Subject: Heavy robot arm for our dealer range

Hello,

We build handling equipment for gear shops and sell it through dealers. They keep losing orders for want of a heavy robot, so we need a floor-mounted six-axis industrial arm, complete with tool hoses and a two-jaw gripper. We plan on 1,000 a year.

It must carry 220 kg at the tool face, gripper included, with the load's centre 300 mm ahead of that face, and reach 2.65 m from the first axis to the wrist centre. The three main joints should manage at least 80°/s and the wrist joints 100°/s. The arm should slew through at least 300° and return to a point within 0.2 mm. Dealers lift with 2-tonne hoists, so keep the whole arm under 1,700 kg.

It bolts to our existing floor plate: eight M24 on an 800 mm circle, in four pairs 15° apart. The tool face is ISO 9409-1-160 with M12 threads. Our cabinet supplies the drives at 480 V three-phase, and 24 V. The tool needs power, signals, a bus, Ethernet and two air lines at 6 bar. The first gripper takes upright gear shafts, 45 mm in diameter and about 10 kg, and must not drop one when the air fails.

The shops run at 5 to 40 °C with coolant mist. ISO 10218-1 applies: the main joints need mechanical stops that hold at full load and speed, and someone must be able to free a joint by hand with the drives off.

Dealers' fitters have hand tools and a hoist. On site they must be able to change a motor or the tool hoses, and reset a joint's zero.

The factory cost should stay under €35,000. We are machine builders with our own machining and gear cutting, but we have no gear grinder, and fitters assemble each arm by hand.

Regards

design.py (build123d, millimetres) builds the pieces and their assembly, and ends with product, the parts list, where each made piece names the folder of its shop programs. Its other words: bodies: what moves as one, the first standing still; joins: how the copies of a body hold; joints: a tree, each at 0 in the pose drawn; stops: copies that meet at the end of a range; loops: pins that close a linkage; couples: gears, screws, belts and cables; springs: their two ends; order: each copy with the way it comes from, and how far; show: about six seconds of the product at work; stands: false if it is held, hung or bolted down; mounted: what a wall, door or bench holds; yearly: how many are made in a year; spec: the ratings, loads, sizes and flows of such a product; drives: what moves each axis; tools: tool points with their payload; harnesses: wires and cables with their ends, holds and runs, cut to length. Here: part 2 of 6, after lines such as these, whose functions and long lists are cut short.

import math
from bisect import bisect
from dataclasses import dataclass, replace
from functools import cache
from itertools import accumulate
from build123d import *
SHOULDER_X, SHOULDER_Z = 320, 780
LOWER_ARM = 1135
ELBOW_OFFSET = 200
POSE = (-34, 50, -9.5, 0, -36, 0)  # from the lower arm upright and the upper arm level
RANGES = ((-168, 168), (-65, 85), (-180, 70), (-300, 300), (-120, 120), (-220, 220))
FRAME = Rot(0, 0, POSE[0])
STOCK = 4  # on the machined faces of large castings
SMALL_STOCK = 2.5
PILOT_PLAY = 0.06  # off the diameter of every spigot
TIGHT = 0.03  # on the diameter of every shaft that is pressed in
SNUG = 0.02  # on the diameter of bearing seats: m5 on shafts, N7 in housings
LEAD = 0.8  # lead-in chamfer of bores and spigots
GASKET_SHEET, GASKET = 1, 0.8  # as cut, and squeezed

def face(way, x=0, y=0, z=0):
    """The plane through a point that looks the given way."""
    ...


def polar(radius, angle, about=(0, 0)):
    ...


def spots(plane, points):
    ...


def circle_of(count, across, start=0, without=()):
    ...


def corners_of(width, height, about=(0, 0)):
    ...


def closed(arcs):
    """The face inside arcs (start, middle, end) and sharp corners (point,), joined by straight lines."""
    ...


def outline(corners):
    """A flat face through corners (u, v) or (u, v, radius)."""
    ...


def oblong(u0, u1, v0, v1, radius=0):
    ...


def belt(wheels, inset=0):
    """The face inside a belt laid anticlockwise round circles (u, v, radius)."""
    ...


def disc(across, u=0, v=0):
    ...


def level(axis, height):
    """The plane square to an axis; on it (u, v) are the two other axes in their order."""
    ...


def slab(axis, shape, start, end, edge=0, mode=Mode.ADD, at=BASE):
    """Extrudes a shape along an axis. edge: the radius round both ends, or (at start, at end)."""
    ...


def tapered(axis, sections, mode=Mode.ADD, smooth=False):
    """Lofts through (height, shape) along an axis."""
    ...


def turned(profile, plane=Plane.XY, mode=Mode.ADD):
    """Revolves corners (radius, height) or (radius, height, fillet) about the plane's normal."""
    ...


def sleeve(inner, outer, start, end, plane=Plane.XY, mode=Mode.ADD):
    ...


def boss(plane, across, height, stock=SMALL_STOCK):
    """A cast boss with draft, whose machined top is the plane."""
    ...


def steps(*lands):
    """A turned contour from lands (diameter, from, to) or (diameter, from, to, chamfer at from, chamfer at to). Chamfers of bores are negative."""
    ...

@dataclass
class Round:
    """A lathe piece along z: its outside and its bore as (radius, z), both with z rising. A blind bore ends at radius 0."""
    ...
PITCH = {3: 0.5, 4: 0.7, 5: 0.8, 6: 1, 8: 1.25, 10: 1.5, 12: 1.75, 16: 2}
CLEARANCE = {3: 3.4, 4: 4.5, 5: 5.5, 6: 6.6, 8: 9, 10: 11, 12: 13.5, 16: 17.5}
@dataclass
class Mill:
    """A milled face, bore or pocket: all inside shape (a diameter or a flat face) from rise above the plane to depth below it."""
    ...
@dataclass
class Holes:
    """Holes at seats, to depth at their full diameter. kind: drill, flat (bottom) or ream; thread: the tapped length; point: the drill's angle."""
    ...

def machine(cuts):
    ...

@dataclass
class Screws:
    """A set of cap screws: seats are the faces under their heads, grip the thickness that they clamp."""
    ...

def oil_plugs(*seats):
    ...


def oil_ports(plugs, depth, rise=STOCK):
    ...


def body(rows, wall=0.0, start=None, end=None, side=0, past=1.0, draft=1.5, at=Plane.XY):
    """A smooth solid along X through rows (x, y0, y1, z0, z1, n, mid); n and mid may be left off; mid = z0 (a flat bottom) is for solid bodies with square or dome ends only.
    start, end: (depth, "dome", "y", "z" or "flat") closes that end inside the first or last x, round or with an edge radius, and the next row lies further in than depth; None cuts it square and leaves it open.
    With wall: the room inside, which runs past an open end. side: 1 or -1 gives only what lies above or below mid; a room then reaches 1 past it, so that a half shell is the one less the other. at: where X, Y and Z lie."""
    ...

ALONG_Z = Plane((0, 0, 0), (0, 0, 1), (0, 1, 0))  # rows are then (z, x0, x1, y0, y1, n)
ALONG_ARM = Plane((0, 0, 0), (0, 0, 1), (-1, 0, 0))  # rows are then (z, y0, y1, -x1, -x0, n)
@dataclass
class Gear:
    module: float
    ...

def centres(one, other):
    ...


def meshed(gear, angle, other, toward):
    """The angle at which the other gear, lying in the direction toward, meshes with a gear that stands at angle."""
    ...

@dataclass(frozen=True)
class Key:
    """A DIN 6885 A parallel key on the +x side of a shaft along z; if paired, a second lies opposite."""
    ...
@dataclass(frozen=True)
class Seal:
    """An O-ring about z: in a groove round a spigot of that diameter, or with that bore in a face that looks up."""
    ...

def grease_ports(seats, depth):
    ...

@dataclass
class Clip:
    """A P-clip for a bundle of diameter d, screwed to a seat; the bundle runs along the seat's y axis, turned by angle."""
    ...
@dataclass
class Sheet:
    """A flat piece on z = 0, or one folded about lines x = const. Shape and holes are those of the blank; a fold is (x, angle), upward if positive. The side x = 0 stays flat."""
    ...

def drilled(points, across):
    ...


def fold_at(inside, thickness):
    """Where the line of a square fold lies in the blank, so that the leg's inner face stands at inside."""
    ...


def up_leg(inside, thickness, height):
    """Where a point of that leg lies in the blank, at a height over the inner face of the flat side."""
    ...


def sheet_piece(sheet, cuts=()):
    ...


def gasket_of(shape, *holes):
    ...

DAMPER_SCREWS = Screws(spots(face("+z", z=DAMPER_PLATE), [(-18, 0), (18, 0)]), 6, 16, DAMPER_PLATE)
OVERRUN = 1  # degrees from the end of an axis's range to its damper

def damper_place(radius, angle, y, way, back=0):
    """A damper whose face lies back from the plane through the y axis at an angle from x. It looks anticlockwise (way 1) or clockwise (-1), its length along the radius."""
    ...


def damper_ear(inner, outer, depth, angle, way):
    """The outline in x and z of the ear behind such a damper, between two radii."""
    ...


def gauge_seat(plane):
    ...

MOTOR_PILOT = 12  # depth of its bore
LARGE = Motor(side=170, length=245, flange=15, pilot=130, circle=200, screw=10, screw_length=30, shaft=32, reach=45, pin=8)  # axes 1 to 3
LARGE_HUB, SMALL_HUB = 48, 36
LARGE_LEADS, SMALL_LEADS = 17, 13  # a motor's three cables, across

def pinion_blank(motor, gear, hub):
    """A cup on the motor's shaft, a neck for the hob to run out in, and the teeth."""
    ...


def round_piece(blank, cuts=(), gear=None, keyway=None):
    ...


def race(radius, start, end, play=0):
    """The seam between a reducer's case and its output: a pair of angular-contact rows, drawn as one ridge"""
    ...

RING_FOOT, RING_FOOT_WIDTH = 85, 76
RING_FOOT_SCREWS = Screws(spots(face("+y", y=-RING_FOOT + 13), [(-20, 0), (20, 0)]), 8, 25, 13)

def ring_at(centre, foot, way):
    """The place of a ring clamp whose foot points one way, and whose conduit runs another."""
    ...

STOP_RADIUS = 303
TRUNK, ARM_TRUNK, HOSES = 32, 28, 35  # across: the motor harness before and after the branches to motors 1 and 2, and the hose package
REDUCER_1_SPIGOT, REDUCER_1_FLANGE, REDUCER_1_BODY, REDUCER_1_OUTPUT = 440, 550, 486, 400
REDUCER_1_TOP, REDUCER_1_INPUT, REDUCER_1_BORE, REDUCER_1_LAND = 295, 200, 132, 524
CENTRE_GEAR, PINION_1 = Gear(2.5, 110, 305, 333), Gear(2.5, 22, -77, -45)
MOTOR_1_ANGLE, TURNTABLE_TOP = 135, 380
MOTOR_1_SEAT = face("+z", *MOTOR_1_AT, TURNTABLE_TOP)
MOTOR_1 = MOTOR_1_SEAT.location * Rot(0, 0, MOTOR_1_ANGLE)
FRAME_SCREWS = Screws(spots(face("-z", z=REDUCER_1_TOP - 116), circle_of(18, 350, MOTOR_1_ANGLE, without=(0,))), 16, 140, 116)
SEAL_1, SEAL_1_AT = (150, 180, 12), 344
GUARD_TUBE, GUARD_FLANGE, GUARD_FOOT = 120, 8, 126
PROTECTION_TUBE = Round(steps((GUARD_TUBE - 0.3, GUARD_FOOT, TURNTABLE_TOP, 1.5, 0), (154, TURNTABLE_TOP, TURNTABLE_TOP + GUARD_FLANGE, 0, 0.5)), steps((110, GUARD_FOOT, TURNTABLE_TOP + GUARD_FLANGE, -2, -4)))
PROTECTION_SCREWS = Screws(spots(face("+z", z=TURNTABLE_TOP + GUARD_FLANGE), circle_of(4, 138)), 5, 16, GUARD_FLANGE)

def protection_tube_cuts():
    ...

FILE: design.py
def make_pinion_1():
    return round_piece(pinion_blank(LARGE, PINION_1, LARGE_HUB), [LARGE.pin_hole(LARGE_HUB)], PINION_1)


def make_protection_tube():
    return round_piece(PROTECTION_TUBE, protection_tube_cuts())


# ---------------------------------------------------------------- frame
TURNTABLE, FRAME_SOLE, FRAME_WALL = 280, REDUCER_1_TOP - 4, 14
DRUM, DRUM_LIP, DRUM_BACK = 222, -22, 68  # the shoulder drum: its radius, and the two ends of its rim in y
SHOULDER = face("+y", SHOULDER_X, 0, SHOULDER_Z)
PYLON = [(FRAME_SOLE, -TURNTABLE, TURNTABLE, -TURNTABLE, TURNTABLE, 2), (335, -TURNTABLE, TURNTABLE, -TURNTABLE, TURNTABLE, 2), (400, -245, 298, -232, 275, 2.1),
         (470, -140, 345, -135, 250, 2.4), (560, -20, 425, -75, 180, 3), (630, 50, 480, -52, 125, 3.5), (700, 125, 512, -12, 66, 4)]
PYLON_BACK, DECK, GEAR_ROOM, SCOOP_ANGLE = 88, 352, 338, -27
PIVOT = (-349, -194, 638)  # of the balancer
CRADLE_FACE, CRADLE_FRONT, CRADLE_INNER, CRADLE_OUTER, CRADLE_TOP = PIVOT[0] + 45, -228, 178, 218, 735
RECESS = (-30, 215, 382, 635)  # for the boards: x and z
RECESS_FLOOR, RECESS_FACE, RECESS_SHEET, HATCH_SHEET = 196, 325, 4, 2
RECESS_OUTSIDE = RECESS_FACE + GASKET + RECESS_SHEET
RECESS_MOUTH = oblong(RECESS[0] + 18, RECESS[1] - 18, RECESS[2] + 14, RECESS[3] - 14, 14)
RECESS_GLAND, RECESS_GLAND_HOLE = face("+y", 30, RECESS_FLOOR, 510), 44
BRANCH = 24  # the cables that go to the boards, across

REDUCER_2_FLANGE, REDUCER_2_SPIGOT, REDUCER_2_OUTPUT = 400, 350, 300
REDUCER_2_SEAT, REDUCER_2_CASE_END, REDUCER_2_END, ARM_FACE = 8, 62, 88, -48
REDUCER_2_SCREWS = Screws(spots(face("-y", SHOULDER_X, REDUCER_2_SEAT - 22, SHOULDER_Z), circle_of(24, 376, 7.5)), 12, 45, 22)
CASE_2_SEAL = Seal(REDUCER_2_SPIGOT, REDUCER_2_SEAT + 8)
MOTOR_2_WALL = 29  # from the motor's face to reducer 2's oil: it keeps the tapped holes 6 from the oil
MOTOR_2_SEAT = SHOULDER.offset(REDUCER_2_END + 4 + MOTOR_2_WALL)
MOTOR_2 = MOTOR_2_SEAT.location * Rot(0, 0, 180)
INPUT_GEAR = 120  # from the motor's flange to the tip

# The stop pin is made to be spent: it bends at 190 to 280 kN, takes 9.4 kJ in 45 degrees, and is then renewed. Its socket bears half as much again
STOP_SOCKET = Holes("stop pin socket", [face("-z", STOP_RADIUS, 0, FRAME_SOLE)], 54, 110, "flat")
STOP_BOSS, STOP_PIN_D, STOP_WAIST, STOP_WAIST_AT = 96, STOP_SOCKET.d - 2 * PILOT_PLAY, 50, FRAME_SOLE + 56
STOP_PIN = Round(steps((STOP_PIN_D, 204, STOP_WAIST_AT - 6, 3, 0), (STOP_WAIST, STOP_WAIST_AT - 6, STOP_WAIST_AT + 6), (STOP_PIN_D, STOP_WAIST_AT + 6, FRAME_SOLE + STOP_SOCKET.depth - 1, 0, 1)))
STOP_LOCK = (10, 16)  # a set screw in the pin's waist keeps it from dropping out
STOP_LOCK_SEAT = Plane(Pos(STOP_RADIUS, 0, STOP_WAIST_AT) * Rot(0, 0, 63) * face("+x", STOP_BOSS / 2).location)
DAMPER_RADIUS, DAMPER_ANGLE = 252, 41  # axis 2's dampers: their faces, from the lower arm's middle
FRAME_PLUGS = [oil_plugs(*spots(face("+z", z=TURNTABLE_TOP - 2), [polar(112, 215), polar(112, 262)])), oil_plugs(*spots(MOTOR_2_SEAT.offset(-4), [(0, 112), (0, -112)]))]
RECESS_COVER_SCREWS = Screws(spots(face("+y", y=RECESS_OUTSIDE), [(x, z) for x in (RECESS[0] + 9, RECESS[1] - 9) for z in (RECESS[2] + 30, (RECESS[2] + RECESS[3]) / 2, RECESS[3] - 30)]), 6, 12, GASKET + RECESS_SHEET)
BLOCK_SCREWS = Screws(spots(face("-x", x=5), [(0, -68), (0, 68)]), 16, 70, 40)
BLOCKS = [Pos(*PIVOT) * Rot(turn, 0, 0) * Pos(0, (CRADLE_INNER + CRADLE_OUTER) / 2, 0) for turn in (0, 180)]
HOSE_SHEET, HOSE_SHELF = 5, 596
HOSE_BRACKET_SCREWS = Screws(spots(face("-y", y=PIVOT[1] - CRADLE_OUTER - HOSE_SHEET), [(-288, 555), (-266, 555), (-244, 555)]), 8, 20, HOSE_SHEET)
SHOULDER_CLIP = Clip(face("-y", 205, -90, 520), ARM_TRUNK, -45)
MOTOR_2_CLIP = Clip(face("+z", 70, 235, RECESS[3] + 110), LARGE_LEADS, 0)
HORN_CLIP = Clip(face("+y", 28, 0, 725), TRUNK)  # the harness twists between the base's clip and this one
PYLON_CLIP = Clip(face("-y", 72, RECESS_FLOOR - FRAME_WALL - 8, 590), ARM_TRUNK)
CRADLE_CLIP = Clip(face("+z", -255, 4, 868), HOSES, -90)

BOARD_X, BOARD_Z, BOARD_WIDE, BOARD_HIGH = 152, 510, 76, 160  # both boards, one over the other
BOARD_HOLES = corners_of(BOARD_WIDE - 10, BOARD_HIGH - 10)
# Micro-Fit 43045: place along the edge, and pins a row. No two have the same number of pins, so that no plug fits another's socket
MEASUREMENT_SOCKETS = {"J3": (-66, 1), "J1": (-51, 5), "J5": (-23, 9), "J4": (12, 10), "J2": (50, 11)}
BRAKE_SOCKETS = {"J8": (0, 2), "J9": (-33, 3), "J10": (34.5, 4)}
SOCKET_PINS = 9.5 - BOARD_WIDE / 2
BOARD_SEAT = face("+y", BOARD_X, RECESS_FLOOR + 34, BOARD_Z)
STANDOFF, BOARD = 60, 2
BOARD_PLACES = [BOARD_SEAT.offset(tier * (BOARD + STANDOFF)).location for tier in (0, 1)]
BOARD_SCREWS = Screws(spots(face("+z", z=BOARD), BOARD_HOLES), 4, 8, BOARD)


@cache
def frame_casting():
    outer, room = body(PYLON, draft=0, at=ALONG_Z), body(PYLON[:6], FRAME_WALL, draft=0, at=ALONG_Z)
    inside = PYLON_BACK + FRAME_WALL
    beside = Solid.extrude(Pos(0, 0, DECK) * outline([(inside, 22), (520, -191), (520, 300), (inside, 300)]), (0, 0, 250))
    room = (room & (beside + Solid.extrude(Pos(0, 0, DECK) * oblong(inside, 520, -300, 300), (0, 0, 36)))).solid()  # beside the scoop, and under it
    scoop = Rot(0, 0, SCOOP_ANGLE) * Solid.extrude(level("x", 0) * oblong(-108, 52, 402, 592, 76), (420, 0, 0))
    scoop = scoop.split(Plane.YZ.offset(inside))
    beam = body([(-296, -335, 12, 396, 446, 4), (-215, -322, 8, 352, 436, 4), (-130, -285, -20, 322, 408, 4), (-20, -250, -120, 315, 362, 4)], draft=0)
    hood = outline([(-232, DECK - 10), (-196, 440, 150), (-172, 560, 150), (-110, 640, 60), (40, 640), (40, DECK - 10)])
    y, z = PIVOT[1:]
    with BuildPart() as frame:
        add(outer)
        slab("y", outline([(-400, DECK), (PYLON_BACK, DECK, 24), (PYLON_BACK, 800), (-400, 800)]), -400, 400, mode=Mode.SUBTRACT)
        slab("x", hood, PYLON_BACK, PYLON_BACK + 26, (0, 6))
        tapered("y", [(150, oblong(RECESS[0], RECESS[1] + 110, RECESS[2] - 40, RECESS[3] + 12, 60)), (RECESS_FACE - 12, oblong(*RECESS, 30)), (RECESS_FACE + STOCK, oblong(*RECESS, 30))])
        slab("z", oblong(-100, PYLON_BACK, 100, RECESS_FLOOR - FRAME_WALL), DECK, 700, mode=Mode.SUBTRACT)
        for start in (-56, 30):  # ribs carry the front lug down into the pylon
            slab("y", outline([(500, 620), (492, 580), (300, 430), (300, 600)]), start, start + 16)
        add([room, scoop], mode=Mode.SUBTRACT)
        tapered("y", [(y, oblong(RECESS[1] - 30, RECESS[1] + reach, RECESS[2] + 14, RECESS[3] - roof, 16)) for y, reach, roof in ((162, 70, 3), (262, 6, 12))], Mode.SUBTRACT)
        slab("y", oblong(inside - 2, RECESS[1], 520, RECESS[3] - 3, 4), 162, RECESS_FLOOR - FRAME_WALL, mode=Mode.SUBTRACT)  # cores out the wedge behind the recess
        slab("y", outline([(inside + 2, 570), (205, 570), (inside + 2, 668, 14)]), 4, 54, mode=Mode.SUBTRACT)
        turned([(0, DRUM_LIP), (DRUM, DRUM_LIP, 6), (DRUM, DRUM_BACK, 40), (165, REDUCER_2_END + 18, 30), (132, MOTOR_2_SEAT.origin.Y - 4, 6), (126, MOTOR_2_SEAT.origin.Y + STOCK), (0, MOTOR_2_SEAT.origin.Y + STOCK)], SHOULDER)
        for end, side in zip(RANGES[1], (-1, 1)):  # the lugs that the dampers meet
            at = lambda radius, past: polar(radius, 90 - end - side * (DAMPER_ANGLE + OVERRUN + past), (SHOULDER_X, SHOULDER_Z))
            slab("y", outline([(*at(190, 0), 9), (*at(284, 0), 9), (*at(282, 12), 60), (*at(225, 40), 9), (*at(190, 35), 9)]), -58, 48, 6)
        x, top, high = HORN_CLIP.seat.origin
        slab("y", outline([(88, 651, 4), (72, 690, 6), (x + 11, 690, 6), (x + 11, high + 13, 10), (x - 11, high + 13, 10), (x - 11, 672, 30)]), top - 16, top)  # a horn on the rear lug
        add(beam)
        cradle = outline([(y - CRADLE_OUTER - STOCK, CRADLE_TOP, 10), (y - CRADLE_OUTER - STOCK, z - 246, 140), (y + CRADLE_OUTER, z - 246, 140), (y + CRADLE_OUTER, CRADLE_TOP, 10),
                          (y + CRADLE_INNER, CRADLE_TOP, 10), (y + CRADLE_INNER, z - 192, 175), (y - CRADLE_INNER, z - 192, 175), (y - CRADLE_INNER, CRADLE_TOP, 10)])
        slab("x", cradle, CRADLE_FACE - STOCK, CRADLE_FRONT, (0, 8))
        slab("y", oblong(RECESS[0] + 4, RECESS[1] - 4, RECESS[2] + 1, RECESS[3] - 1, 30), RECESS_FLOOR - FRAME_WALL, RECESS_FACE - 14)
        slab("y", RECESS_MOUTH, RECESS_FLOOR, RECESS_FACE + 10, (5, 0), Mode.SUBTRACT)
        slab("x", oblong(60, 150, 400, 480, 30), PYLON_BACK - 1, PYLON_BACK + 30, mode=Mode.SUBTRACT)  # core hole
        slab("x", oblong(-58, 2, 452, 548, 29), PYLON_BACK - 1, inside + 1, mode=Mode.SUBTRACT)  # the harness's way to the lower arm
        slab("z", outline([(-190, -272, 20), (-110, -245, 20), (-110, -150, 20), (-152, -48, 12), (-190, -36, 12)]), DECK + 18, 460, (12, 0), Mode.SUBTRACT)
        slab("z", oblong(-140, 60, -140, 60, 24), DECK + 14, 460, (8, 0), Mode.SUBTRACT)
        boss(face("+z", z=TURNTABLE_TOP), 262, 34, 0)
        slab("z", oblong(-86, 86, -86, 86, 11), -45, STOCK, at=MOTOR_1)
        turned([(0, 280), (146, 280), (146, GEAR_ROOM, 6), (SEAL_1[1] / 2 - STOCK, GEAR_ROOM), (SEAL_1[1] / 2 - STOCK, 352), (GUARD_TUBE / 2 - STOCK, 352), (GUARD_TUBE / 2 - STOCK, 400), (0, 400)], mode=Mode.SUBTRACT)
        turned([(214, 280), (264, 280), (262, 328, 12), (216, 334, 12)], mode=Mode.SUBTRACT)
        bore = REDUCER_2_SPIGOT / 2 - STOCK
        turned([(0, -130), (205, -130), (205, REDUCER_2_SEAT - STOCK), (bore, REDUCER_2_SEAT - STOCK), (bore, 26), (bore + 8, 30), (bore + 8, REDUCER_2_CASE_END + 4, 4),
                (REDUCER_2_OUTPUT / 2 + 2, REDUCER_2_END + 4, 4), (58, REDUCER_2_END + 4, 4), (52, 130), (0, 130)], SHOULDER, Mode.SUBTRACT)
        buttressed = [(STOP_RADIUS, 0, STOP_BOSS / 2), (262, 52, 10), (262, -52, 10)]
        tapered("z", [(FRAME_SOLE - STOCK, belt(buttressed)), (FRAME_SOLE + STOP_SOCKET.depth + 4, belt(buttressed, 0.6)), (450, belt([(312, 0, 16), (302, 26, 6), (302, -26, 6)]))])
        for clip, height in ((SHOULDER_CLIP, 60), (MOTOR_2_CLIP, 115), (CRADLE_CLIP, 140), (PYLON_CLIP, 12)):
            boss(clip.seat, 22, height, 0)
        for seat in spots(BOARD_SEAT, BOARD_HOLES):
            boss(seat, 14, 38)
    return frame.part


def frame_cuts():
    sole, seat = face("-z", z=FRAME_SOLE), face("-y", SHOULDER_X, REDUCER_2_SEAT, SHOULDER_Z)
    seal_floor, (y, z) = face("-z", z=SEAL_1_AT + SEAL_1[2]), PIVOT[1:]
    return [
        Mill("stop pin face", sole, oblong(244, STOP_RADIUS + STOP_BOSS / 2 + 4, -68, 68, 11), rise=STOCK),
        Mill("reducer 1 pilot", sole, REDUCER_1_OUTPUT, REDUCER_1_TOP - FRAME_SOLE, STOCK, cored=290, lead=LEAD),
        Mill("seal seat", face("-z", z=GEAR_ROOM), SEAL_1[1], SEAL_1_AT + SEAL_1[2] - GEAR_ROOM, cored=GUARD_TUBE - 2 * STOCK, lead=LEAD),
        Mill("sleeve room", seal_floor, SEAL_1[0] + 6, 4, cored=GUARD_TUBE - 2 * STOCK), Mill("tube bore", seal_floor.offset(-4), GUARD_TUBE, 21, cored=GUARD_TUBE - 2 * STOCK),
        STOP_SOCKET, Holes("M10", [STOP_LOCK_SEAT], STOP_LOCK[0], 26, rise=1, thread=22, pitch=PITCH[10]), FRAME_SCREWS.tapped(),
        Mill("motor 1 face", MOTOR_1_SEAT, Rot(0, 0, 45) * oblong(-87, 87, -87, 87, 11), rise=STOCK),
        Mill("motor 1 pilot", MOTOR_1_SEAT, LARGE.pilot, MOTOR_PILOT, lead=LEAD), Mill("pinion room", MOTOR_1_SEAT.offset(-MOTOR_PILOT), 68, 80 - MOTOR_PILOT),
        LARGE.screws().at(MOTOR_1).tapped(), PROTECTION_SCREWS.tapped(), *oil_ports(FRAME_PLUGS[0], 42, 2),
        *(cut for clip in (MOTOR_2_CLIP, CRADLE_CLIP, HORN_CLIP, PYLON_CLIP) for cut in clip.cuts()),
        Mill("reducer 2 face", seat, REDUCER_2_FLANGE + 4, rise=STOCK, cored=REDUCER_2_SPIGOT - 2 * STOCK),
        Mill("reducer 2 pilot", seat, REDUCER_2_SPIGOT, 22, cored=REDUCER_2_SPIGOT - 2 * STOCK, lead=LEAD), REDUCER_2_SCREWS.tapped(),
        Mill("hose bracket face", face("-y", y=y - CRADLE_OUTER), oblong(CRADLE_FACE - 16, CRADLE_FRONT + 12, 480, CRADLE_TOP + 12, 11), rise=STOCK), HOSE_BRACKET_SCREWS.tapped(), *SHOULDER_CLIP.cuts(),
        Mill("motor 2 face", MOTOR_2_SEAT, 264, rise=2 * STOCK, cored=100), Mill("motor 2 pilot", MOTOR_2_SEAT, LARGE.pilot, MOTOR_PILOT, cored=100, lead=LEAD),
        LARGE.screws().at(MOTOR_2).tapped(), *oil_ports(FRAME_PLUGS[1], MOTOR_2_WALL),
        Mill("recess face", face("+y", y=RECESS_FACE), oblong(RECESS[0] - 2, RECESS[1] + 2, RECESS[2] - 2, RECESS[3] + 2, 30), rise=STOCK, cored=oblong(RECESS[0] + 19, RECESS[1] - 19, RECESS[2] + 15, RECESS[3] - 15, 14)),
        RECESS_COVER_SCREWS.tapped(), Holes("board seats", spots(BOARD_SEAT, BOARD_HOLES), 18, 0, "flat", SMALL_STOCK), BOARD_SCREWS.at(BOARD_PLACES[0]).tapped(),
        Holes("gland hole", [RECESS_GLAND], RECESS_GLAND_HOLE, FRAME_WALL + 1, "flat"),
        *(Mill("cradle face", face("-x", x=CRADLE_FACE), oblong(y + side * 198 - 36, y + side * 198 + 36, z - 100, CRADLE_TOP + 12, 11), rise=STOCK) for side in (-1, 1)), BLOCK_SCREWS.at(*BLOCKS).tapped(),
        gauge_seat(face("+x", SHOULDER_X + DRUM, 20, SHOULDER_Z))]


def make_frame():
    casting = frame_casting()
    with BuildPart() as frame:
        add(casting)
        machine(frame_cuts())
    return frame.part


@cache
def make_standoff():
    with BuildPart() as standoff:
        with BuildSketch():
            RegularPolygon(3.5, 6, major_radius=False)
        extrude(amount=STANDOFF)
        sleeve(0, 4, -8, 0)
        sleeve(0, 4, STANDOFF - 10, STANDOFF, mode=Mode.SUBTRACT)
    return standoff.part


# The recess's cover has two hatches: one carries the brake release buttons, the other the battery
SWITCHES, ENABLE_SWITCH, BUTTON_HATCH = [(14.75, 22 * k - 54.75) for k in range(6)], (-5.25, 0.25), 10  # on the brake board
BUTTONS, BUTTON_HOLE = [(x - BUTTON_HATCH, y) for x, y in (*SWITCHES, ENABLE_SWITCH)], 14
HATCHES = [(BOARD_X + BUTTON_HATCH, BOARD_Z), (60, BOARD_Z)]
HATCH_HOLES = [(0, -82), (0, 82)]
HATCH_PLACES = [face("+y", x, RECESS_OUTSIDE + GASKET, z).location for x, z in HATCHES]
BUTTON_GUARD = 8  # the buttons lie 3.5 under its face
HATCH_SCREWS = [Screws(spots(face("+z", z=thick), HATCH_HOLES), 4, length, thick + GASKET).at(place) for place, thick, length in zip(HATCH_PLACES, (HATCH_SHEET + BUTTON_GUARD, HATCH_SHEET), (16, 8))]
BATTERY_SCREWS = Screws(spots(face("+z", z=HATCH_SHEET), [(0, -44), (0, 44)]), 4, 8, HATCH_SHEET)
RECESS_COVER_PLACE = level("y", RECESS_OUTSIDE).location
SWITCH_HEIGHT, BUTTON_GAP = 5, 1


def recess_cover():
    return Sheet(RECESS_SHEET, oblong(*RECESS, 30), [*drilled(RECESS_COVER_SCREWS.points(), 6.6), *(hatch_window(x, z) for x, z in HATCHES)])


def recess_gasket():
    return gasket_of(oblong(*RECESS, 30), RECESS_MOUTH, *drilled(RECESS_COVER_SCREWS.points(), 6.6))


def recess_cover_cuts():
    return [screws.at(RECESS_COVER_PLACE.inverse()).tapped() for screws in HATCH_SCREWS]


def hatch_window(x=0, z=0):
    return oblong(x - 24, x + 24, z - 70, z + 70, 8)


def hatch(holes, thickness=HATCH_SHEET):
    return Sheet(thickness, oblong(-34, 34, -92, 92, 10), [*drilled(HATCH_HOLES, 4.5), *holes])


def button_guard():
    (x, low), (_, high), (enable, middle), r = BUTTONS[0], BUTTONS[5], BUTTONS[6], 10.5
    slot = [(x + r, low - r, 10), (x + r, high + r, 10), (x - r, high + r, 10), (x - r, middle + r, 4), (enable - r, middle + r, 10), (enable - r, middle - r, 10), (x - r, middle - r, 4), (x - r, low - r, 10)]
    return Sheet(BUTTON_GUARD, hatch([]).shape, [outline(slot)])


def button_guard_cuts():
    return [Holes("holes for M4", spots(face("+z", z=BUTTON_GUARD), HATCH_HOLES), CLEARANCE[4], BUTTON_GUARD + 1)]


def make_button_guard():
    return sheet_piece(button_guard(), button_guard_cuts())


@cache
def make_release_button():
    """A rubber cap that seals its hole; a diaphragm carries the stem that presses the switch."""
    r, tip = BUTTON_HOLE / 2, BOARD_PLACES[1].position.Y + BOARD + SWITCH_HEIGHT + BUTTON_GAP - HATCH_PLACES[0].position.Y
    with BuildPart() as button:
        turned([(0, tip), (3.4, tip), (4, 3), (5.4, 3), (5.6, -2), (r - 0.2, -2), (r + 0.4, 0), (r + 0.45, 2), (9.5, 2), (9.3, 4.2, 0.8), (4.5, 4.2), (4.3, 6.5, 1), (0, 6.5)])
    return button.part


def make_battery():
    with BuildPart() as battery:
        slab("z", oblong(-18, 18, -36, 36, 4), -20, 0)
        slab("z", oblong(-7, 7, -51, 51, 6), -7, 0)  # the case's lugs
        machine([BATTERY_SCREWS.tapped()])
    return battery.part


RING_1 = ring_at((-150, -463, HOSE_SHELF + RING_FOOT), "-z", "+x")
SHELF_SCREWS = replace(RING_FOOT_SCREWS, length=30, grip=RING_FOOT_SCREWS.grip + HOSE_SHEET)  # into nuts under the shelf
BOW_STAY_PLACE = level("y", PIVOT[1] - CRADLE_OUTER + HOSE_SHEET).location  # behind the bracket; it carries the clip at the foot of the hoses' bow
BOW_STAY_SCREWS = Screws(spots(face("-y", y=PIVOT[1] - CRADLE_OUTER - HOSE_SHEET), [(x, 562) for x in (-452, -407, -362)]), 6, 12, HOSE_SHEET)
BOW_CLIP = Clip(face("-y", -520, PIVOT[1] - CRADLE_OUTER, 740), HOSES, 45)
HOSE_BRACKET_PLACE = Plane((0, PIVOT[1] - CRADLE_OUTER, 500), (0, 0, 1), (0, -1, 0)).location  # the blank's x is up, its y to the rear


def hose_bracket():
    """The plate on the right of the cradle, with a shelf for the first ring clamp."""
    inside = HOSE_SHELF - HOSE_SHEET - 500
    edge = up_leg(inside, HOSE_SHEET, 88)
    return Sheet(HOSE_SHEET, outline([(-8, 285, 10), (55, 128, 10), (edge, 128, 8), (edge, 330, 30), (inside + 25, 470, 10), (60, 470, 10), (-8, 440, 10)]), folds=[(fold_at(inside, HOSE_SHEET), 90)])


def hose_bracket_cuts():
    back = HOSE_BRACKET_PLACE.inverse()
    spare = Holes("spare holes", spots(face("+z", z=HOSE_SHEET), [(4, 323), (4, 367)]), CLEARANCE[6], HOSE_SHEET + 1)
    return [HOSE_BRACKET_SCREWS.at(back).clear(), BOW_STAY_SCREWS.at(back).clear(), spare, SHELF_SCREWS.at(back * RING_1).clear(RING_FOOT_SCREWS.grip)]


def bow_stay():
    return Sheet(HOSE_SHEET, outline([(-352, 550, 4), (-352, 574, 4), (-420, 580, 20), (-500, 765, 12), (-570, 735, 12), (-556, 610, 30), (-470, 550, 20)]))


def bow_stay_cuts():
    return [screws.at(BOW_STAY_PLACE.inverse()).tapped(through=True) for screws in (BOW_STAY_SCREWS, BOW_CLIP.screw)]


def make_bow_stay():
    return sheet_piece(bow_stay(), bow_stay_cuts())


def bare_board(sockets):
    pegs = sorted({(SOCKET_PINS - 4.32, y + side * (1.5 * row - 3.65) * (row > 3)) for y, row in sockets.values() for side in (-1, 1)})
    with BuildPart() as board:
        with BuildSketch():
            RectangleRounded(BOARD_WIDE, BOARD_HIGH, 3)
            with Locations(*BOARD_HOLES):
                Circle(4.3 / 2, mode=Mode.SUBTRACT)
            for peg in pegs:
                with Locations(peg):
                    Circle(1.5, mode=Mode.SUBTRACT)
        extrude(amount=BOARD)
    return board.part


def make_measurement_board():
    return bare_board(MEASUREMENT_SOCKETS)


def make_brake_board():
    return bare_board(BRAKE_SOCKETS)


def make_stop_pin():
    return round_piece(STOP_PIN)


def make_recess_cover():
    return sheet_piece(recess_cover(), recess_cover_cuts())


def make_button_hatch():
    return sheet_piece(hatch(drilled(BUTTONS, BUTTON_HOLE)))


def make_battery_hatch():
    return sheet_piece(hatch(drilled(BATTERY_SCREWS.points(), 4.5)))


def make_recess_gasket():
    return sheet_piece(recess_gasket())


@cache
def make_hatch_gasket():
    return sheet_piece(hatch([hatch_window()], GASKET_SHEET))


def make_hose_bracket():
    return sheet_piece(hose_bracket(), hose_bracket_cuts())


# ---------------------------------------------------------------- lower arm: axis 2 along y through the origin, the arm along z
ARM_WALL = 12
ARM_ROWS = [(z, y0, y1, -half, half, n, 0) for z, y0, y1, half, n in (
    (-182, -262, -44, 182, 6), (60, -276, -48, 176, 6), (250, -314, -72, 143, 6), (420, -334, -97, 133, 6), (640, -358, -130, 128, 6),
    (790, -368, -154, 128, 6), (900, -369, -176, 130, 6), (1020, -345, -198, 138, 6), (1140, -322, -205, 143, 6))]
SHOULDER_MOUTH, SHOULDER_WEB = 274, 24
SHOULDER_FLOOR = ARM_FACE - SHOULDER_WEB - 16  # the screws' heads lie sunk in it, clear of the harness
ARM_SLOT = (163, 341, SHOULDER_FLOOR - 48, SHOULDER_FLOOR)  # the harness enters by it: between two angles, and in y. Its ends are round
ARM_SCREWS = Screws(spots(face("-y", y=ARM_FACE - SHOULDER_WEB), circle_of(18, 236)), 16, 50, SHOULDER_WEB)
ELBOW = face("+y", z=LOWER_ARM)
ELBOW_HUB, ELBOW_CUP, ELBOW_RIM, ELBOW_FLOOR, ELBOW_FACE = 304, 276, -335, -243, -195
REDUCER_3_SPIGOT, REDUCER_3_OUTPUT, REDUCER_3_END, HOUSING_FACE = 224, 200, -220, -83
REDUCER_3_BODY = 288
REDUCER_3_SCREWS = Screws(spots(face("-y", 0, ELBOW_FLOOR, LOWER_ARM), circle_of(20, 250, 9)), 12, 70, ELBOW_FACE - ELBOW_FLOOR)
CRANK = 200  # from axis 2 to the balancer's eye
CRANK_ANGLE = math.degrees(math.atan2(PIVOT[2] - SHOULDER_Z, PIVOT[0] - SHOULDER_X))  # it points at the pivot when the arm is upright
EAR = polar(CRANK, CRANK_ANGLE)
EAR_HALF, EAR_SLOT, EAR_RADIUS = 54, 25, 58
EYE_BEARING = (45, 85, 23)  # spherical roller bearing 22209
EYE_SEALS = ((56, 72, 8), (56, 85, 8))  # on the front shaft and on its spacer
EAR_PLACE = face("+y", EAR[0], PIVOT[1], EAR[1]).location
FRONT_SHAFT = Round(steps((56 - PILOT_PLAY, -EAR_HALF, -EYE_BEARING[2] / 2, 1, 1), (EYE_BEARING[0], -EYE_BEARING[2] / 2, EAR_SLOT + 8.5, 0, 1)), steps((26, -EAR_HALF, -18, -0.5, 0), (17.5, -18, EAR_SLOT + 8.5)))
FRONT_SPACER = Round(steps((56, EYE_BEARING[2] / 2, EAR_SLOT, 0.5, 0.5)), steps((EYE_BEARING[0] + 0.1, EYE_BEARING[2] / 2, EAR_SLOT, -0.5, -0.5)))
FRONT_SHAFT_SCREW = Screws([face("-y", EAR[0], PIVOT[1] - 18, EAR[1])], 16, 70, EAR_SLOT + 27)
ARM_RINGS = [ring_at((50, -423, 408), "+y", "+z"), ring_at((50, -458, 874), "+y", "+z")]
SHOULDER_DAMPERS = [damper_place(DAMPER_RADIUS, 90 + way * DAMPER_ANGLE, -22, way) * Rot(0, 0, 90) for way in (-1, 1)]
ELBOW_DAMPER_ANGLE, ELBOW_STOP = 40, (156, 226, -180, -132)  # axis 3's stops: between two radii, and in y
ELBOW_DAMPERS = [Pos(0, 0, LOWER_ARM) * damper_place(189, 270 + way * ELBOW_DAMPER_ANGLE, sum(ELBOW_STOP[2:]) / 2, way) for way in (-1, 1)]
ARM_PAD = face("-y", 35, -367, 706)  # for the user's equipment
ARM_TAB = face("+x", 131, -166, 648)
ARM_TAB_SCREW = Screws(spots(ARM_TAB.offset(3), [(0, -8)]), 8, 12, 3)
ARM_WINDOW = oblong(-62, 62, 850, 968, 45)  # the harness leaves by it
ARM_CLAMP_REACH, ARM_CLAMP_THICK, ARM_CLAMP_WIDE = 62, 20, 56
ARM_CLAMP_WEB = 22
ARM_CLAMPS = [Plane((0, y, z), (1, 0, 0), (0, 0, -1)).location for y, z in ((-108, 385), (-143, 605))]  # on the inner wall, their y into the arm
ARM_CLAMP_SCREWS = Screws(spots(face("-y", y=-ARM_CLAMP_WEB), [(-17, 0), (17, 0)]), 6, 35, ARM_CLAMP_WEB)


@cache
def lower_arm_casting():
    hub = (-ARM_ROWS[0][0], "y")
    outer = body(ARM_ROWS, start=hub, at=ALONG_ARM)
    room = body(ARM_ROWS[:-1], ARM_WALL, start=hub, end=(30, "flat"), at=ALONG_ARM)
    y = PIVOT[1]
    # The wall is thick under the balancer's ear and at both ends of the slot: it takes the springs' 40 kN down to the reducer
    haunch = outline([(-135, 340), (-260, 340), (-260, -260), (260, -260), (260, 200), (150, 200), (140, 0), (0, -100), (-112, 0), (-112, 150)])
    room = (room - Solid.extrude(level("y", -400) * haunch, (0, 400, 0))).solid()
    with BuildPart() as arm:
        add(outer)
        slab("y", belt([(*EAR, EAR_RADIUS), (-70, -40, 100), (-80, 150, 60)]), y - EAR_HALF, y + EAR_HALF, 8)
        for way in (-1, 1):  # the ears behind the dampers
            ear = lambda outer: damper_ear(DRUM + 5, outer, 62, 90 + way * DAMPER_ANGLE, way)
            tapered("y", [(-140, ear(DRUM + 30)), (-66, ear(DRUM + 58)), (10, ear(DRUM + 58))])
            slab("y", damper_ear(*ELBOW_STOP[:2], 50, 270 + way * ELBOW_DAMPER_ANGLE, way), -236, ELBOW_STOP[3], at=Pos(0, 0, LOWER_ARM))
        slab("x", oblong(-28, 28, -30, 30, 10), -35, 0, at=Pos(ARM_TAB.origin))
        add(room, mode=Mode.SUBTRACT)
        for ring in ARM_RINGS:
            x, foot, z = (ring * Pos(0, -RING_FOOT, 0)).position
            slab("y", oblong(x - 44, x + 44, z - 22, z + 22, 12), foot - SMALL_STOCK, foot + 23)
        boss(ARM_PAD, 28, 19, 0)
        sleeve(0, REDUCER_2_OUTPUT, SHOULDER_FLOOR + 4, 0, face("+y"), Mode.SUBTRACT)
        turned([(0, SHOULDER_FLOOR), (170.5, SHOULDER_FLOOR), (168, ARM_FACE + 5 + STOCK), (REDUCER_2_OUTPUT / 2 - STOCK, ARM_FACE + 5 + STOCK),
                (REDUCER_2_OUTPUT / 2 - STOCK, ARM_FACE + STOCK), (92, ARM_FACE + STOCK), (84, ARM_FACE - 12, 5), (0, ARM_FACE - 12)], face("+y"))
        turned([(0, ELBOW_RIM), (ELBOW_HUB / 2, ELBOW_RIM, 7), (ELBOW_HUB / 2, ELBOW_FACE + STOCK), (0, ELBOW_FACE + STOCK)], ELBOW)
        turned([(0, -400), (SHOULDER_MOUTH / 2 + 3, -400), (SHOULDER_MOUTH / 2, SHOULDER_FLOOR - 2), (98, SHOULDER_FLOOR - 2, 8), (84, ARM_FACE - 26, 8), (0, ARM_FACE - 26)], face("+y"), Mode.SUBTRACT)
        turned([(0, -400), (ELBOW_CUP / 2 + 3, -400), (ELBOW_CUP / 2, ELBOW_FLOOR - 2, 2), (0, ELBOW_FLOOR - 2)], ELBOW, Mode.SUBTRACT)
        turned([(0, REDUCER_3_END - 8), (REDUCER_3_SPIGOT / 2 - STOCK, REDUCER_3_END - 8, 4), (REDUCER_3_SPIGOT / 2 - STOCK, -180), (0, -180)], ELBOW, Mode.SUBTRACT)
        slab("y", belt([(0, 1000, 58), (0, 1090, 100)]), -400, ELBOW_FLOOR - 14, (0, 10), Mode.SUBTRACT)  # the cup opens into the hollow
        eye_room = ((120, -25, 5), (147, -25, 5), (185, -62, 12), (290, -45, 12), (320, 0, 12), (290, 45, 12), (185, 55, 12), (147, 28, 5), (120, 28, 5))
        slab("y", outline([(*polar(r, CRANK_ANGLE + a), radius) for r, a, radius in eye_room]), y - EAR_SLOT, y + EAR_SLOT + 3, mode=Mode.SUBTRACT)
        boss(face("-y", EAR[0], y + EAR_SLOT, EAR[1]), 54, 5, 1.5)
        first, last, outer_side, inner_side = ARM_SLOT
        slab("y", outline([(*polar(r, a), 30) for r, a in ((240, first), (370, 225), (370, 300), (240, last))]), outer_side, inner_side - 2, 22, Mode.SUBTRACT)
        slab("y", ARM_WINDOW, -235, -140, mode=Mode.SUBTRACT)
        slab("y", oblong(-34, 34, 440, 550, 33), -160, -80, mode=Mode.SUBTRACT)  # hand hole
        for clamp in ARM_CLAMPS:
            slab("y", oblong(-32, 32, -16, 16, 10), -ARM_CLAMP_WEB - SMALL_STOCK, 0, at=clamp)
    return arm.part

def lower_arm_cuts():
    rim, elbow, ear = face("+y", y=ARM_FACE + 5), ELBOW.offset(ELBOW_FACE), face("-y", EAR[0], PIVOT[1] - EAR_HALF, EAR[1])
    feet = [(ring * Pos(0, -RING_FOOT, 0)).position for ring in ARM_RINGS]
    clamps = ARM_CLAMP_SCREWS.at(*ARM_CLAMPS)
    return [
        Mill("shoulder rim", rim, 342, rise=STOCK, cored=REDUCER_2_OUTPUT - 2 * STOCK), Mill("reducer 2 pilot", rim, REDUCER_2_OUTPUT, 5, cored=176, lead=LEAD), ARM_SCREWS.clear_from_behind(),
        Mill("elbow face", elbow, ELBOW_HUB + 4, rise=STOCK, cored=REDUCER_3_SPIGOT - 2 * STOCK),
        Mill("reducer 3 pilot", elbow, REDUCER_3_SPIGOT, ELBOW_FACE - REDUCER_3_END + 2, cored=REDUCER_3_SPIGOT - 2 * STOCK, lead=LEAD), REDUCER_3_SCREWS.clear_from_behind(),
        DAMPER_SCREWS.at(*SHOULDER_DAMPERS, *ELBOW_DAMPERS).tapped(), clamps.sunk(SMALL_STOCK), clamps.clear(), Screws([ARM_PAD], 8, 8, 0).tapped(),
        gauge_seat(face("+x", 168.5, ARM_FACE - 5)), gauge_seat(face("+z", 0, ELBOW_FACE - 20, LOWER_ARM + ELBOW_HUB / 2)),
        ARM_SCREWS.sunk(ARM_FACE - SHOULDER_WEB - SHOULDER_FLOOR + 2), REDUCER_3_SCREWS.sunk(2),
        Mill("front shaft bore", ear, 56, EAR_HALF + EAR_SLOT, lead=LEAD), Mill("front shaft seat", ear.offset(-EAR_HALF - EAR_SLOT), EYE_BEARING[0], 9), FRONT_SHAFT_SCREW.tapped(through=True),
        *(Mill("ring clamp pad", face("-y", *foot), oblong(-46, 46, -24, 24, 12), rise=SMALL_STOCK) for foot in feet), RING_FOOT_SCREWS.at(*ARM_RINGS).tapped(), ARM_TAB_SCREW.tapped()]


def make_lower_arm():
    casting = lower_arm_casting()
    with BuildPart() as arm:
        add(casting)
        machine(lower_arm_cuts())
    return arm.part


def arm_tab():
    return Sheet(3, oblong(-28, 28, -30, 30, 6), [disc(9, 0, -8)])


def arm_clamp():
    """A block with a keyhole into which the harness snaps."""
    half, r, mouth = ARM_CLAMP_WIDE / 2, ARM_TRUNK / 2, 0.3 * ARM_TRUNK
    lip = ARM_CLAMP_REACH + math.sqrt(r * r - mouth * mouth)
    jaw = [(Vector(x, y),) for x, y in ((half, 0), (half, ARM_CLAMP_REACH + 10), (half - 12, ARM_CLAMP_REACH + 22), (mouth + 3, ARM_CLAMP_REACH + 22))]
    return Sheet(ARM_CLAMP_THICK, closed([*jaw, (Vector(mouth, lip), Vector(0, ARM_CLAMP_REACH - r), Vector(-mouth, lip)), *((Vector(-p.X, p.Y),) for p, in jaw[::-1])]))


def arm_clamp_cuts():
    return [ARM_CLAMP_SCREWS.at(Pos(0, 0, ARM_CLAMP_THICK / 2)).tapped()]


@cache
def make_arm_clamp():
    return sheet_piece(arm_clamp(), arm_clamp_cuts())


def make_arm_tab():
    return sheet_piece(arm_tab())


# Reducers 2 and 3 are drawn along z, which is the y of the link that carries them.
ALONG_Y = face("+y").location
FROM_Y = ALONG_Y.inverse()


def input_bore(motor_seat, end):
    tip, hub = motor_seat.origin.Y - INPUT_GEAR - 1, motor_seat.origin.Y - LARGE.reach - 11
    return [(0, tip), *steps((LARGE_HUB - 13, tip, hub), (LARGE_HUB + 6, hub, end))]


def make_reducer_2_case():
    front = ARM_FACE + 7
    screws = REDUCER_2_SCREWS.at(SHOULDER.location.inverse())
    with BuildPart() as case:
        Round(steps((REDUCER_2_FLANGE, front, REDUCER_2_SEAT, 2, 0), (REDUCER_2_SPIGOT - PILOT_PLAY, REDUCER_2_SEAT, REDUCER_2_CASE_END, 0, 3)), race(REDUCER_2_OUTPUT / 2, front, REDUCER_2_CASE_END, 0.03)).turn()
        CASE_2_SEAL.groove()
        machine([screws.sunk(27), screws.clear()])
    return case.part


def make_reducer_2_output():
    r = REDUCER_2_OUTPUT / 2
    with BuildPart() as output:
        outside = [(r - 1, ARM_FACE), (r - 0.03, ARM_FACE + 1), *race(r, ARM_FACE + 7, REDUCER_2_CASE_END, -0.03)[1:-1], (r - 0.03, REDUCER_2_END - 2), (r - 2, REDUCER_2_END)]
        Round(outside, input_bore(MOTOR_2_SEAT, REDUCER_2_END)).turn()
        machine([ARM_SCREWS.at(FROM_Y).tapped()])
    return output.part


HOUSING_SCREWS = Screws(spots(face("-y", y=HOUSING_FACE - 117), circle_of(12, 156, 15)), 16, 140, 117)
CASE_3_SEAL, OUTPUT_3_SEAL = Seal(REDUCER_3_SPIGOT, ELBOW_FACE - 10), Seal(182, HOUSING_FACE, in_face=True)  # both lie outside the screws that stand in the oil


def make_reducer_3_case():
    back = HOUSING_FACE - 7
    screws = REDUCER_3_SCREWS.at(ELBOW.location.inverse())
    with BuildPart() as case:
        Round(steps((REDUCER_3_SPIGOT - PILOT_PLAY, REDUCER_3_END, ELBOW_FACE, 1, 0), (ELBOW_HUB - 6, ELBOW_FACE, -158, 0, 3), (REDUCER_3_BODY, -158, back, 0, 2)), race(REDUCER_3_OUTPUT / 2, REDUCER_3_END, back, 0.03)).turn()
        CASE_3_SEAL.groove()
        machine([screws.tapped(), Holes("notches", spots(face("-z", z=ELBOW_FACE), circle_of(40, ELBOW_HUB - 6)), 10, 9, "flat")])
    return case.part


def make_reducer_3_output():
    r = REDUCER_3_OUTPUT / 2
    screws = HOUSING_SCREWS.at(FROM_Y)
    with BuildPart() as output:
        Round([*race(r, REDUCER_3_END, HOUSING_FACE - 7, -0.03)[:-1], (r - 0.03, HOUSING_FACE - 1), (r - 1, HOUSING_FACE)], input_bore(MOTOR_3_SEAT, HOUSING_FACE)).turn()
        OUTPUT_3_SEAL.groove()
        machine([screws.sunk(20), screws.clear()])
    return output.part


# ---------------------------------------------------------------- balancer: the pivot at the origin, the rod along z
def eye_at(lean):
    """The eye from the pivot, in x and z, with the lower arm leaning forward by so much."""
    return polar(CRANK, CRANK_ANGLE - lean, (SHOULDER_X - PIVOT[0], SHOULDER_Z - PIVOT[2]))


BALANCER_LENGTH = math.hypot(*eye_at(POSE[1]))
BALANCER_TILT = math.degrees(math.atan2(*eye_at(POSE[1])))
BALANCER = FRAME * Pos(*PIVOT) * Rot(0, BALANCER_TILT, 0)
ROD = BALANCER * Pos(0, 0, BALANCER_LENGTH)
CAN, CAN_BORE, CAN_REAR, CAN_FRONT, SPRING_SEAT = 340, 308, -165, 365, 326
TRUNNION, TRUNNION_FACE, BLOCK_HALF = 50, CRADLE_INNER - 2, (CRADLE_OUTER - CRADLE_INNER) / 2
TRUNNION_BUSH = (TRUNNION, 55, 20)
ROD_D, ROD_FRONT, ROD_REAR, PISTON_FACE = 60, -95, -625, -607  # from the eye
ROD_THREAD, ROD_PITCH, ROD_RELIEF, ROD_STUD = 27, 2, 5, 37
EYE_WIDTH, EYE_OUTER, EYE_CORE = 44, 110, 67
EYE_NIPPLE = face("-y", -30, -45)  # it feeds the groove in the bearing's outer ring
LID = 12
LID_SCREWS = Screws(spots(face("-z", z=CAN_REAR - LID), circle_of(8, 332, 22.5)), 10, 30, LID)
CAP_SCREWS = Screws(spots(face("-z", z=CAN_REAR - LID - 4), circle_of(4, 138, 45)), 6, 12, 4)
GUIDE_FRONT, KEEPER = CAN_FRONT + 12, 3
GUIDE_SCREWS = Screws(spots(face("+z", z=GUIDE_FRONT + KEEPER), circle_of(6, 116, 30)), 8, 25, GUIDE_FRONT + KEEPER - CAN_FRONT)
PISTON_SCREWS = Screws(spots(face("-z", z=ROD_REAR - 18), circle_of(4, 34, 45)), 12, 45, 18)
VENTS = Holes("vents", spots(face("+z", z=CAN_FRONT), circle_of(4, 164, 45)), 6.6, CAN_FRONT - SPRING_SEAT + 1)
SLEEVE_SEAT, SLEEVE_FLANGE, GUIDE_END, LINER_END = 92, 136, 180, 190
GUIDE_SLEEVE = Round(steps((82, GUIDE_END, SPRING_SEAT - 10, 3, 0), (SLEEVE_SEAT - PILOT_PLAY, SPRING_SEAT - 10, CAN_FRONT, 3, 0), (SLEEVE_FLANGE, CAN_FRONT, GUIDE_FRONT, 0, 1)),
                     steps((64, GUIDE_END, LINER_END), (70, LINER_END, GUIDE_FRONT, 0, -LEAD)))
GUIDE_LINER = Round(steps((69.9, LINER_END, GUIDE_FRONT - 0.8, 1, 1)), steps((ROD_D + 0.25, LINER_END, GUIDE_FRONT - 0.8, -0.5, -0.5)))
PULL_ROD = Round(steps((ROD_D, ROD_REAR, ROD_FRONT, 1, 2), (ROD_THREAD - 3, ROD_FRONT, ROD_FRONT + ROD_RELIEF), (ROD_THREAD, ROD_FRONT + ROD_RELIEF, ROD_FRONT + ROD_STUD, 0, 1.5)))
SPRINGS = {"outer": dict(wire=30, outer=296, active_coils=4.75, free_length=525), "inner": dict(wire=22, outer=218, active_coils=7, free_length=550)}  # together 134 N/mm: 11 kN upright, 40 kN and 8 kN m at full lean
SPRING_LENGTH = SPRING_SEAT - BALANCER_LENGTH - PISTON_FACE
REAR_SHAFT = Round(steps((TRUNNION - 0.08, -BLOCK_HALF - 21.5, -BLOCK_HALF - 1.6, 1, 0), (66, -BLOCK_HALF - 1.6, -BLOCK_HALF), (TRUNNION + 3 * TIGHT, -BLOCK_HALF, BLOCK_HALF, 0, 1)))  # its collar is captive between block and housing
REAR_CAP = [(0, -22), (40, -22, 8), (60, -4, 4), (78, -4), (78.1, 0), (58.5, 0, 8), (38.5, -18, 4), (0, -18)]


@cache
def balancer_casting():
    r, bore = CAN / 2, CAN_BORE / 2
    with BuildPart() as can:
        turned([(0, CAN_REAR - STOCK), (r + 9, CAN_REAR - STOCK), (r + 9, CAN_REAR + 34, 8), (r, CAN_REAR + 46, 8), (r, CAN_FRONT, 72), (74, CAN_FRONT), (72, CAN_FRONT + STOCK), (0, CAN_FRONT + STOCK)])
        for way in ("+y", "-y"):
            boss(face(way).offset(TRUNNION_FACE), 92, 23)
        turned([(0, CAN_REAR - 10), (bore, CAN_REAR - 10), (bore, 48), (bore + 6, 70), (bore + 6, 298), (bore - 2, SPRING_SEAT, 3), (SLEEVE_SEAT / 2 - STOCK, SPRING_SEAT),
                (SLEEVE_SEAT / 2 - STOCK, CAN_FRONT + 10), (0, CAN_FRONT + 10)], mode=Mode.SUBTRACT)
        for way in ("+y", "-y"):
            turned([(0, bore - 3), (34, bore - 3), (42, bore + 4), (0, bore + 4)], face(way))
    return can.part


def balancer_cuts():
    front = face("+z", z=CAN_FRONT)
    sides = [face(way).offset(TRUNNION_FACE) for way in ("+y", "-y")]
    return [Mill("lid face", face("-z", z=CAN_REAR), CAN + 22, rise=STOCK, cored=CAN_BORE), LID_SCREWS.tapped(),
            Mill("sleeve face", front, 152, rise=STOCK, cored=SLEEVE_SEAT - 2 * STOCK), Mill("sleeve bore", front, SLEEVE_SEAT, CAN_FRONT - SPRING_SEAT + 1, cored=SLEEVE_SEAT - 2 * STOCK, lead=LEAD), GUIDE_SCREWS.tapped(),
            *(cut for side in sides for cut in (Mill("trunnion face", side, 96, rise=SMALL_STOCK), Mill("bush seat", side, TRUNNION_BUSH[1] - 2 * TIGHT, TRUNNION_BUSH[2], lead=LEAD)))]


def make_balancer_housing():
    casting = balancer_casting()
    with BuildPart() as can:
        add(casting)
        machine([VENTS, *balancer_cuts()])
    return can.part


def balancer_lid():
    return Sheet(LID, outline([(*p, 40) for p in circle_of(8, 372, 22.5)]), [disc(100), *drilled(LID_SCREWS.points(), 11)])


def balancer_lid_cuts():
    return [CAP_SCREWS.at(Pos(0, 0, LID - CAN_REAR)).tapped()]


def make_rear_cap():
    with BuildPart() as cap:
        turned(REAR_CAP)
        slab("y", outline([(76.5, 0), (76.4, -5), (80, -5), (80, 0)]), -20, 20, mode=Mode.SUBTRACT)  # a flat for the gate
        machine([CAP_SCREWS.at(Pos(0, 0, LID - CAN_REAR)).clear()])
    return cap.part


@cache
def piston_casting():
    back = ROD_REAR - PISTON_SCREWS.grip - SMALL_STOCK
    with BuildPart() as piston:
        turned([(0, back), (50, back), (147.5, PISTON_FACE - 16, 5), (148, PISTON_FACE), (116.5, PISTON_FACE), (115.5, PISTON_FACE + 8, 1.5), (112, PISTON_FACE + 8, 1.5), (111, PISTON_FACE),
                (85.5, PISTON_FACE), (83.5, PISTON_FACE + 10, 4), (0, PISTON_FACE + 10)])
    return piston.part


ROD_SEAT = Mill("rod seat", face("+z", z=PISTON_FACE + 10), ROD_D + PILOT_PLAY, PISTON_FACE + 10 - ROD_REAR, lead=LEAD)
PISTON_BACK = Mill("screw face", face("-z", z=ROD_REAR - PISTON_SCREWS.grip), 130, rise=SMALL_STOCK)


def make_piston():
    casting = piston_casting()
    with BuildPart() as piston:
        add(casting)
        machine([ROD_SEAT, PISTON_BACK, PISTON_SCREWS.clear()])
    return piston.part


@cache
def rod_eye_casting():
    neck = ROD_FRONT - SMALL_STOCK + 6
    with BuildPart() as eye:
        slab("z", belt([(0, 0, EYE_OUTER / 2), (neck, 24, 6), (neck, -24, 6)]), -EYE_WIDTH / 2, EYE_WIDTH / 2, 3)
        sleeve(0, EYE_CORE, -EYE_WIDTH, EYE_WIDTH, mode=Mode.SUBTRACT)
    return eye.part


def rod_eye_cuts():
    top = face("+z", z=EYE_WIDTH / 2)
    return [Mill("bearing seat", top, EYE_BEARING[1] - SNUG, (EYE_WIDTH + EYE_BEARING[2]) / 2, cored=EYE_CORE, lead=LEAD),
            Mill("seal seat", face("-z", z=-EYE_WIDTH / 2), EYE_SEALS[0][1], (EYE_WIDTH - EYE_BEARING[2]) / 2 + 0.5, cored=EYE_CORE, lead=LEAD),
            Holes("nipple seat", [EYE_NIPPLE], 12, 0, "flat", 6), grease_ports([EYE_NIPPLE], 19),
            Mill("neck", face("-x", x=ROD_FRONT), oblong(-36, 36, -28, 28, 11), rise=SMALL_STOCK), Holes("M27x2", [face("-x", x=ROD_FRONT)], ROD_THREAD, ROD_STUD + 7.5, thread=ROD_STUD + 4, pitch=ROD_PITCH)]


def make_rod_eye():
    """Drawn with its bearing along z and its neck toward -x."""
    casting = rod_eye_casting()
    with BuildPart() as eye:
        add(casting)
        machine(rod_eye_cuts())
    return eye.part


@cache
def bearing_block_casting():
    sole = CRADLE_FACE - PIVOT[0] + SMALL_STOCK
    with BuildPart() as block:
        slab("z", outline([(sole, -90), (sole, 90), (3, 90, 4), (3, 44, 9), (-44, 44, 36), (-44, -44, 36), (3, -44, 9), (3, -90, 4)]), -BLOCK_HALF, BLOCK_HALF)
        sleeve(0, TRUNNION - 2 * SMALL_STOCK, -BLOCK_HALF, BLOCK_HALF, mode=Mode.SUBTRACT)
    return block.part


def bearing_block_cuts():
    return [Mill("sole", face("+x", CRADLE_FACE - PIVOT[0]), oblong(-96, 96, -26, 26, 11), rise=SMALL_STOCK),
            Mill("shaft seat", face("-z", z=-BLOCK_HALF), TRUNNION, 2 * BLOCK_HALF + 1, cored=TRUNNION - 2 * SMALL_STOCK, lead=LEAD), BLOCK_SCREWS.at(FROM_Y).sunk(2), BLOCK_SCREWS.at(FROM_Y).clear()]


@cache
def make_bearing_block():
    casting = bearing_block_casting()
    with BuildPart() as block:
        add(casting)
        machine(bearing_block_cuts())
    return block.part


def coil(wire, outer, **_):
    with BuildPart() as spring:
        sleeve(outer - 2 * wire, outer, 0, SPRING_LENGTH)
    return spring.part


def make_outer_spring():
    return coil(**SPRINGS["outer"])


def make_inner_spring():
    return coil(**SPRINGS["inner"])


def make_balancer_lid():
    return sheet_piece(balancer_lid(), balancer_lid_cuts())


def make_guide_sleeve():
    return round_piece(GUIDE_SLEEVE, [GUIDE_SCREWS.clear(KEEPER)])


def make_guide_liner():
    return round_piece(GUIDE_LINER)


def liner_keeper():
    return Sheet(KEEPER, disc(SLEEVE_FLANGE - 2), [disc(ROD_D + 3), *drilled(GUIDE_SCREWS.points(), 9)])


def make_liner_keeper():
    return sheet_piece(liner_keeper())


def make_pull_rod():
    return round_piece(PULL_ROD, [PISTON_SCREWS.tapped()])


@cache
def make_rear_shaft():
    return round_piece(REAR_SHAFT)


def make_front_shaft():
    return round_piece(FRONT_SHAFT)


def make_front_spacer():
    return round_piece(FRONT_SPACER)


# ---------------------------------------------------------------- axis 4 gears, drawn along z, which is the housing's x
# 98 to 1. At the peak of 3800 N m the two slow meshes bear 1450 MPa on the flank and 590 at the root.
# The countershafts run on fixed centres, each in a shimmed pair of taper roller bearings.
TOOTH_PLAY = 0.035  # modules off each tooth; with a gear grinder, the flanks would be ground after hardening and run closer
WHEEL_A, PINION_A, WHEEL_B, PINION_B, WHEEL_C, PINION_4 = (Gear(module, *sizes, round(TOOTH_PLAY * module, 3)) for module, *sizes in (
    (3, 83, -261, -209), (3, 20, -262, -208), (2, 86, -302, -273), (2, 18, -302, -272), (1.5, 84, -247, -227), (1.5, 17, -76, -54)))
TRAIN_ANGLES = (13, 3, -96)  # from each shaft to the next
SHAFT_A = polar(centres(WHEEL_A, PINION_A), TRAIN_ANGLES[0], (0, ELBOW_OFFSET))
SHAFT_B = polar(centres(WHEEL_B, PINION_B), TRAIN_ANGLES[1], SHAFT_A)
MOTOR_4_AT = polar(centres(WHEEL_C, PINION_4), TRAIN_ANGLES[2], SHAFT_B)
TURN_A = meshed(WHEEL_A, POSE[3], PINION_A, TRAIN_ANGLES[0])
TURN_B = meshed(WHEEL_B, TURN_A, PINION_B, TRAIN_ANGLES[1])
TURN_4 = meshed(WHEEL_C, TURN_B, PINION_4, TRAIN_ANGLES[2])
CASE_FRONT, CASE_FLOOR, CASE_JOINT, COVER_FLOOR, COVER_BACK = -186, -204, -262, -304, -326
BEARING_A, BEARING_B = (30, 62, 17.25), (20, 47, 15.25)  # 30206, 30204
FRONT_BEARING, REAR_BEARING = (150, 210, 38), (140, 190, 32)  # 32930, 32928
FRONT_BEARING_AT, REAR_BEARING_AT = 210, -172
FRONT_SEAL, REAR_SEAL = (180, 210, 15), (125, 150, 12)
KEY_TUBE, KEY_A, KEY_B = Key(20, 12, 63, 135, -235.5, paired=True), Key(12, 8, 28, 44, -288), Key(8, 7, 18, 25, -237)
SHRINK_FIT = 0.07  # of the slow wheel: it holds 1350 N m without its key, against 920 at the peak
HUB_REAR, HUB_FRONT, HUB_FIT = -271, -200, 0.1  # the tube wheel is shrunk on a ground seat: at the loose end of the fit it holds 4500 N m without its keys
NUT_THREAD, NUT_OUTER, NUT_WIDTH, TAB_WASHER = 140, 165, 22, 2  # lock nut KML28 and tab washer MBL28
NUT_FACE, TAB_WIDE, TAB_ROOT = REAR_BEARING_AT - TAB_WASHER, 16, 65
SHIM = 0.5  # chosen to preload the bearings
SHIM_A, SHIM_B = (50, 61.8, SHIM), (37, 46.8, SHIM)  # DIN 988


def wheel_blank(gear, bore):
    return Round(steps((gear.tip, gear.start, gear.end, 0.8, 0.8)), steps((bore, gear.start, gear.end, -LEAD, -LEAD)))


WHEEL_A_BLANK = Round(steps((180, HUB_REAR, WHEEL_A.start, 1, 0), (WHEEL_A.tip, WHEEL_A.start, WHEEL_A.end, 1, 1), (180, WHEEL_A.end, HUB_FRONT, 0, 1)), steps((KEY_TUBE.shaft, HUB_REAR, HUB_FRONT, -LEAD, -LEAD)))
SHAFT_A_BLANK = Round(steps((BEARING_A[0] + SNUG, COVER_FLOOR - 17, COVER_FLOOR, 1, 0), (KEY_A.shaft + SHRINK_FIT, COVER_FLOOR, WHEEL_B.end, 0.5, 0), (50, WHEEL_B.end, PINION_A.start),
                            (PINION_A.tip, PINION_A.start, PINION_A.end, 1, 1), (38, PINION_A.end, CASE_FLOOR), (BEARING_A[0] + SNUG, CASE_FLOOR, CASE_FLOOR + 17, 0, 1)))
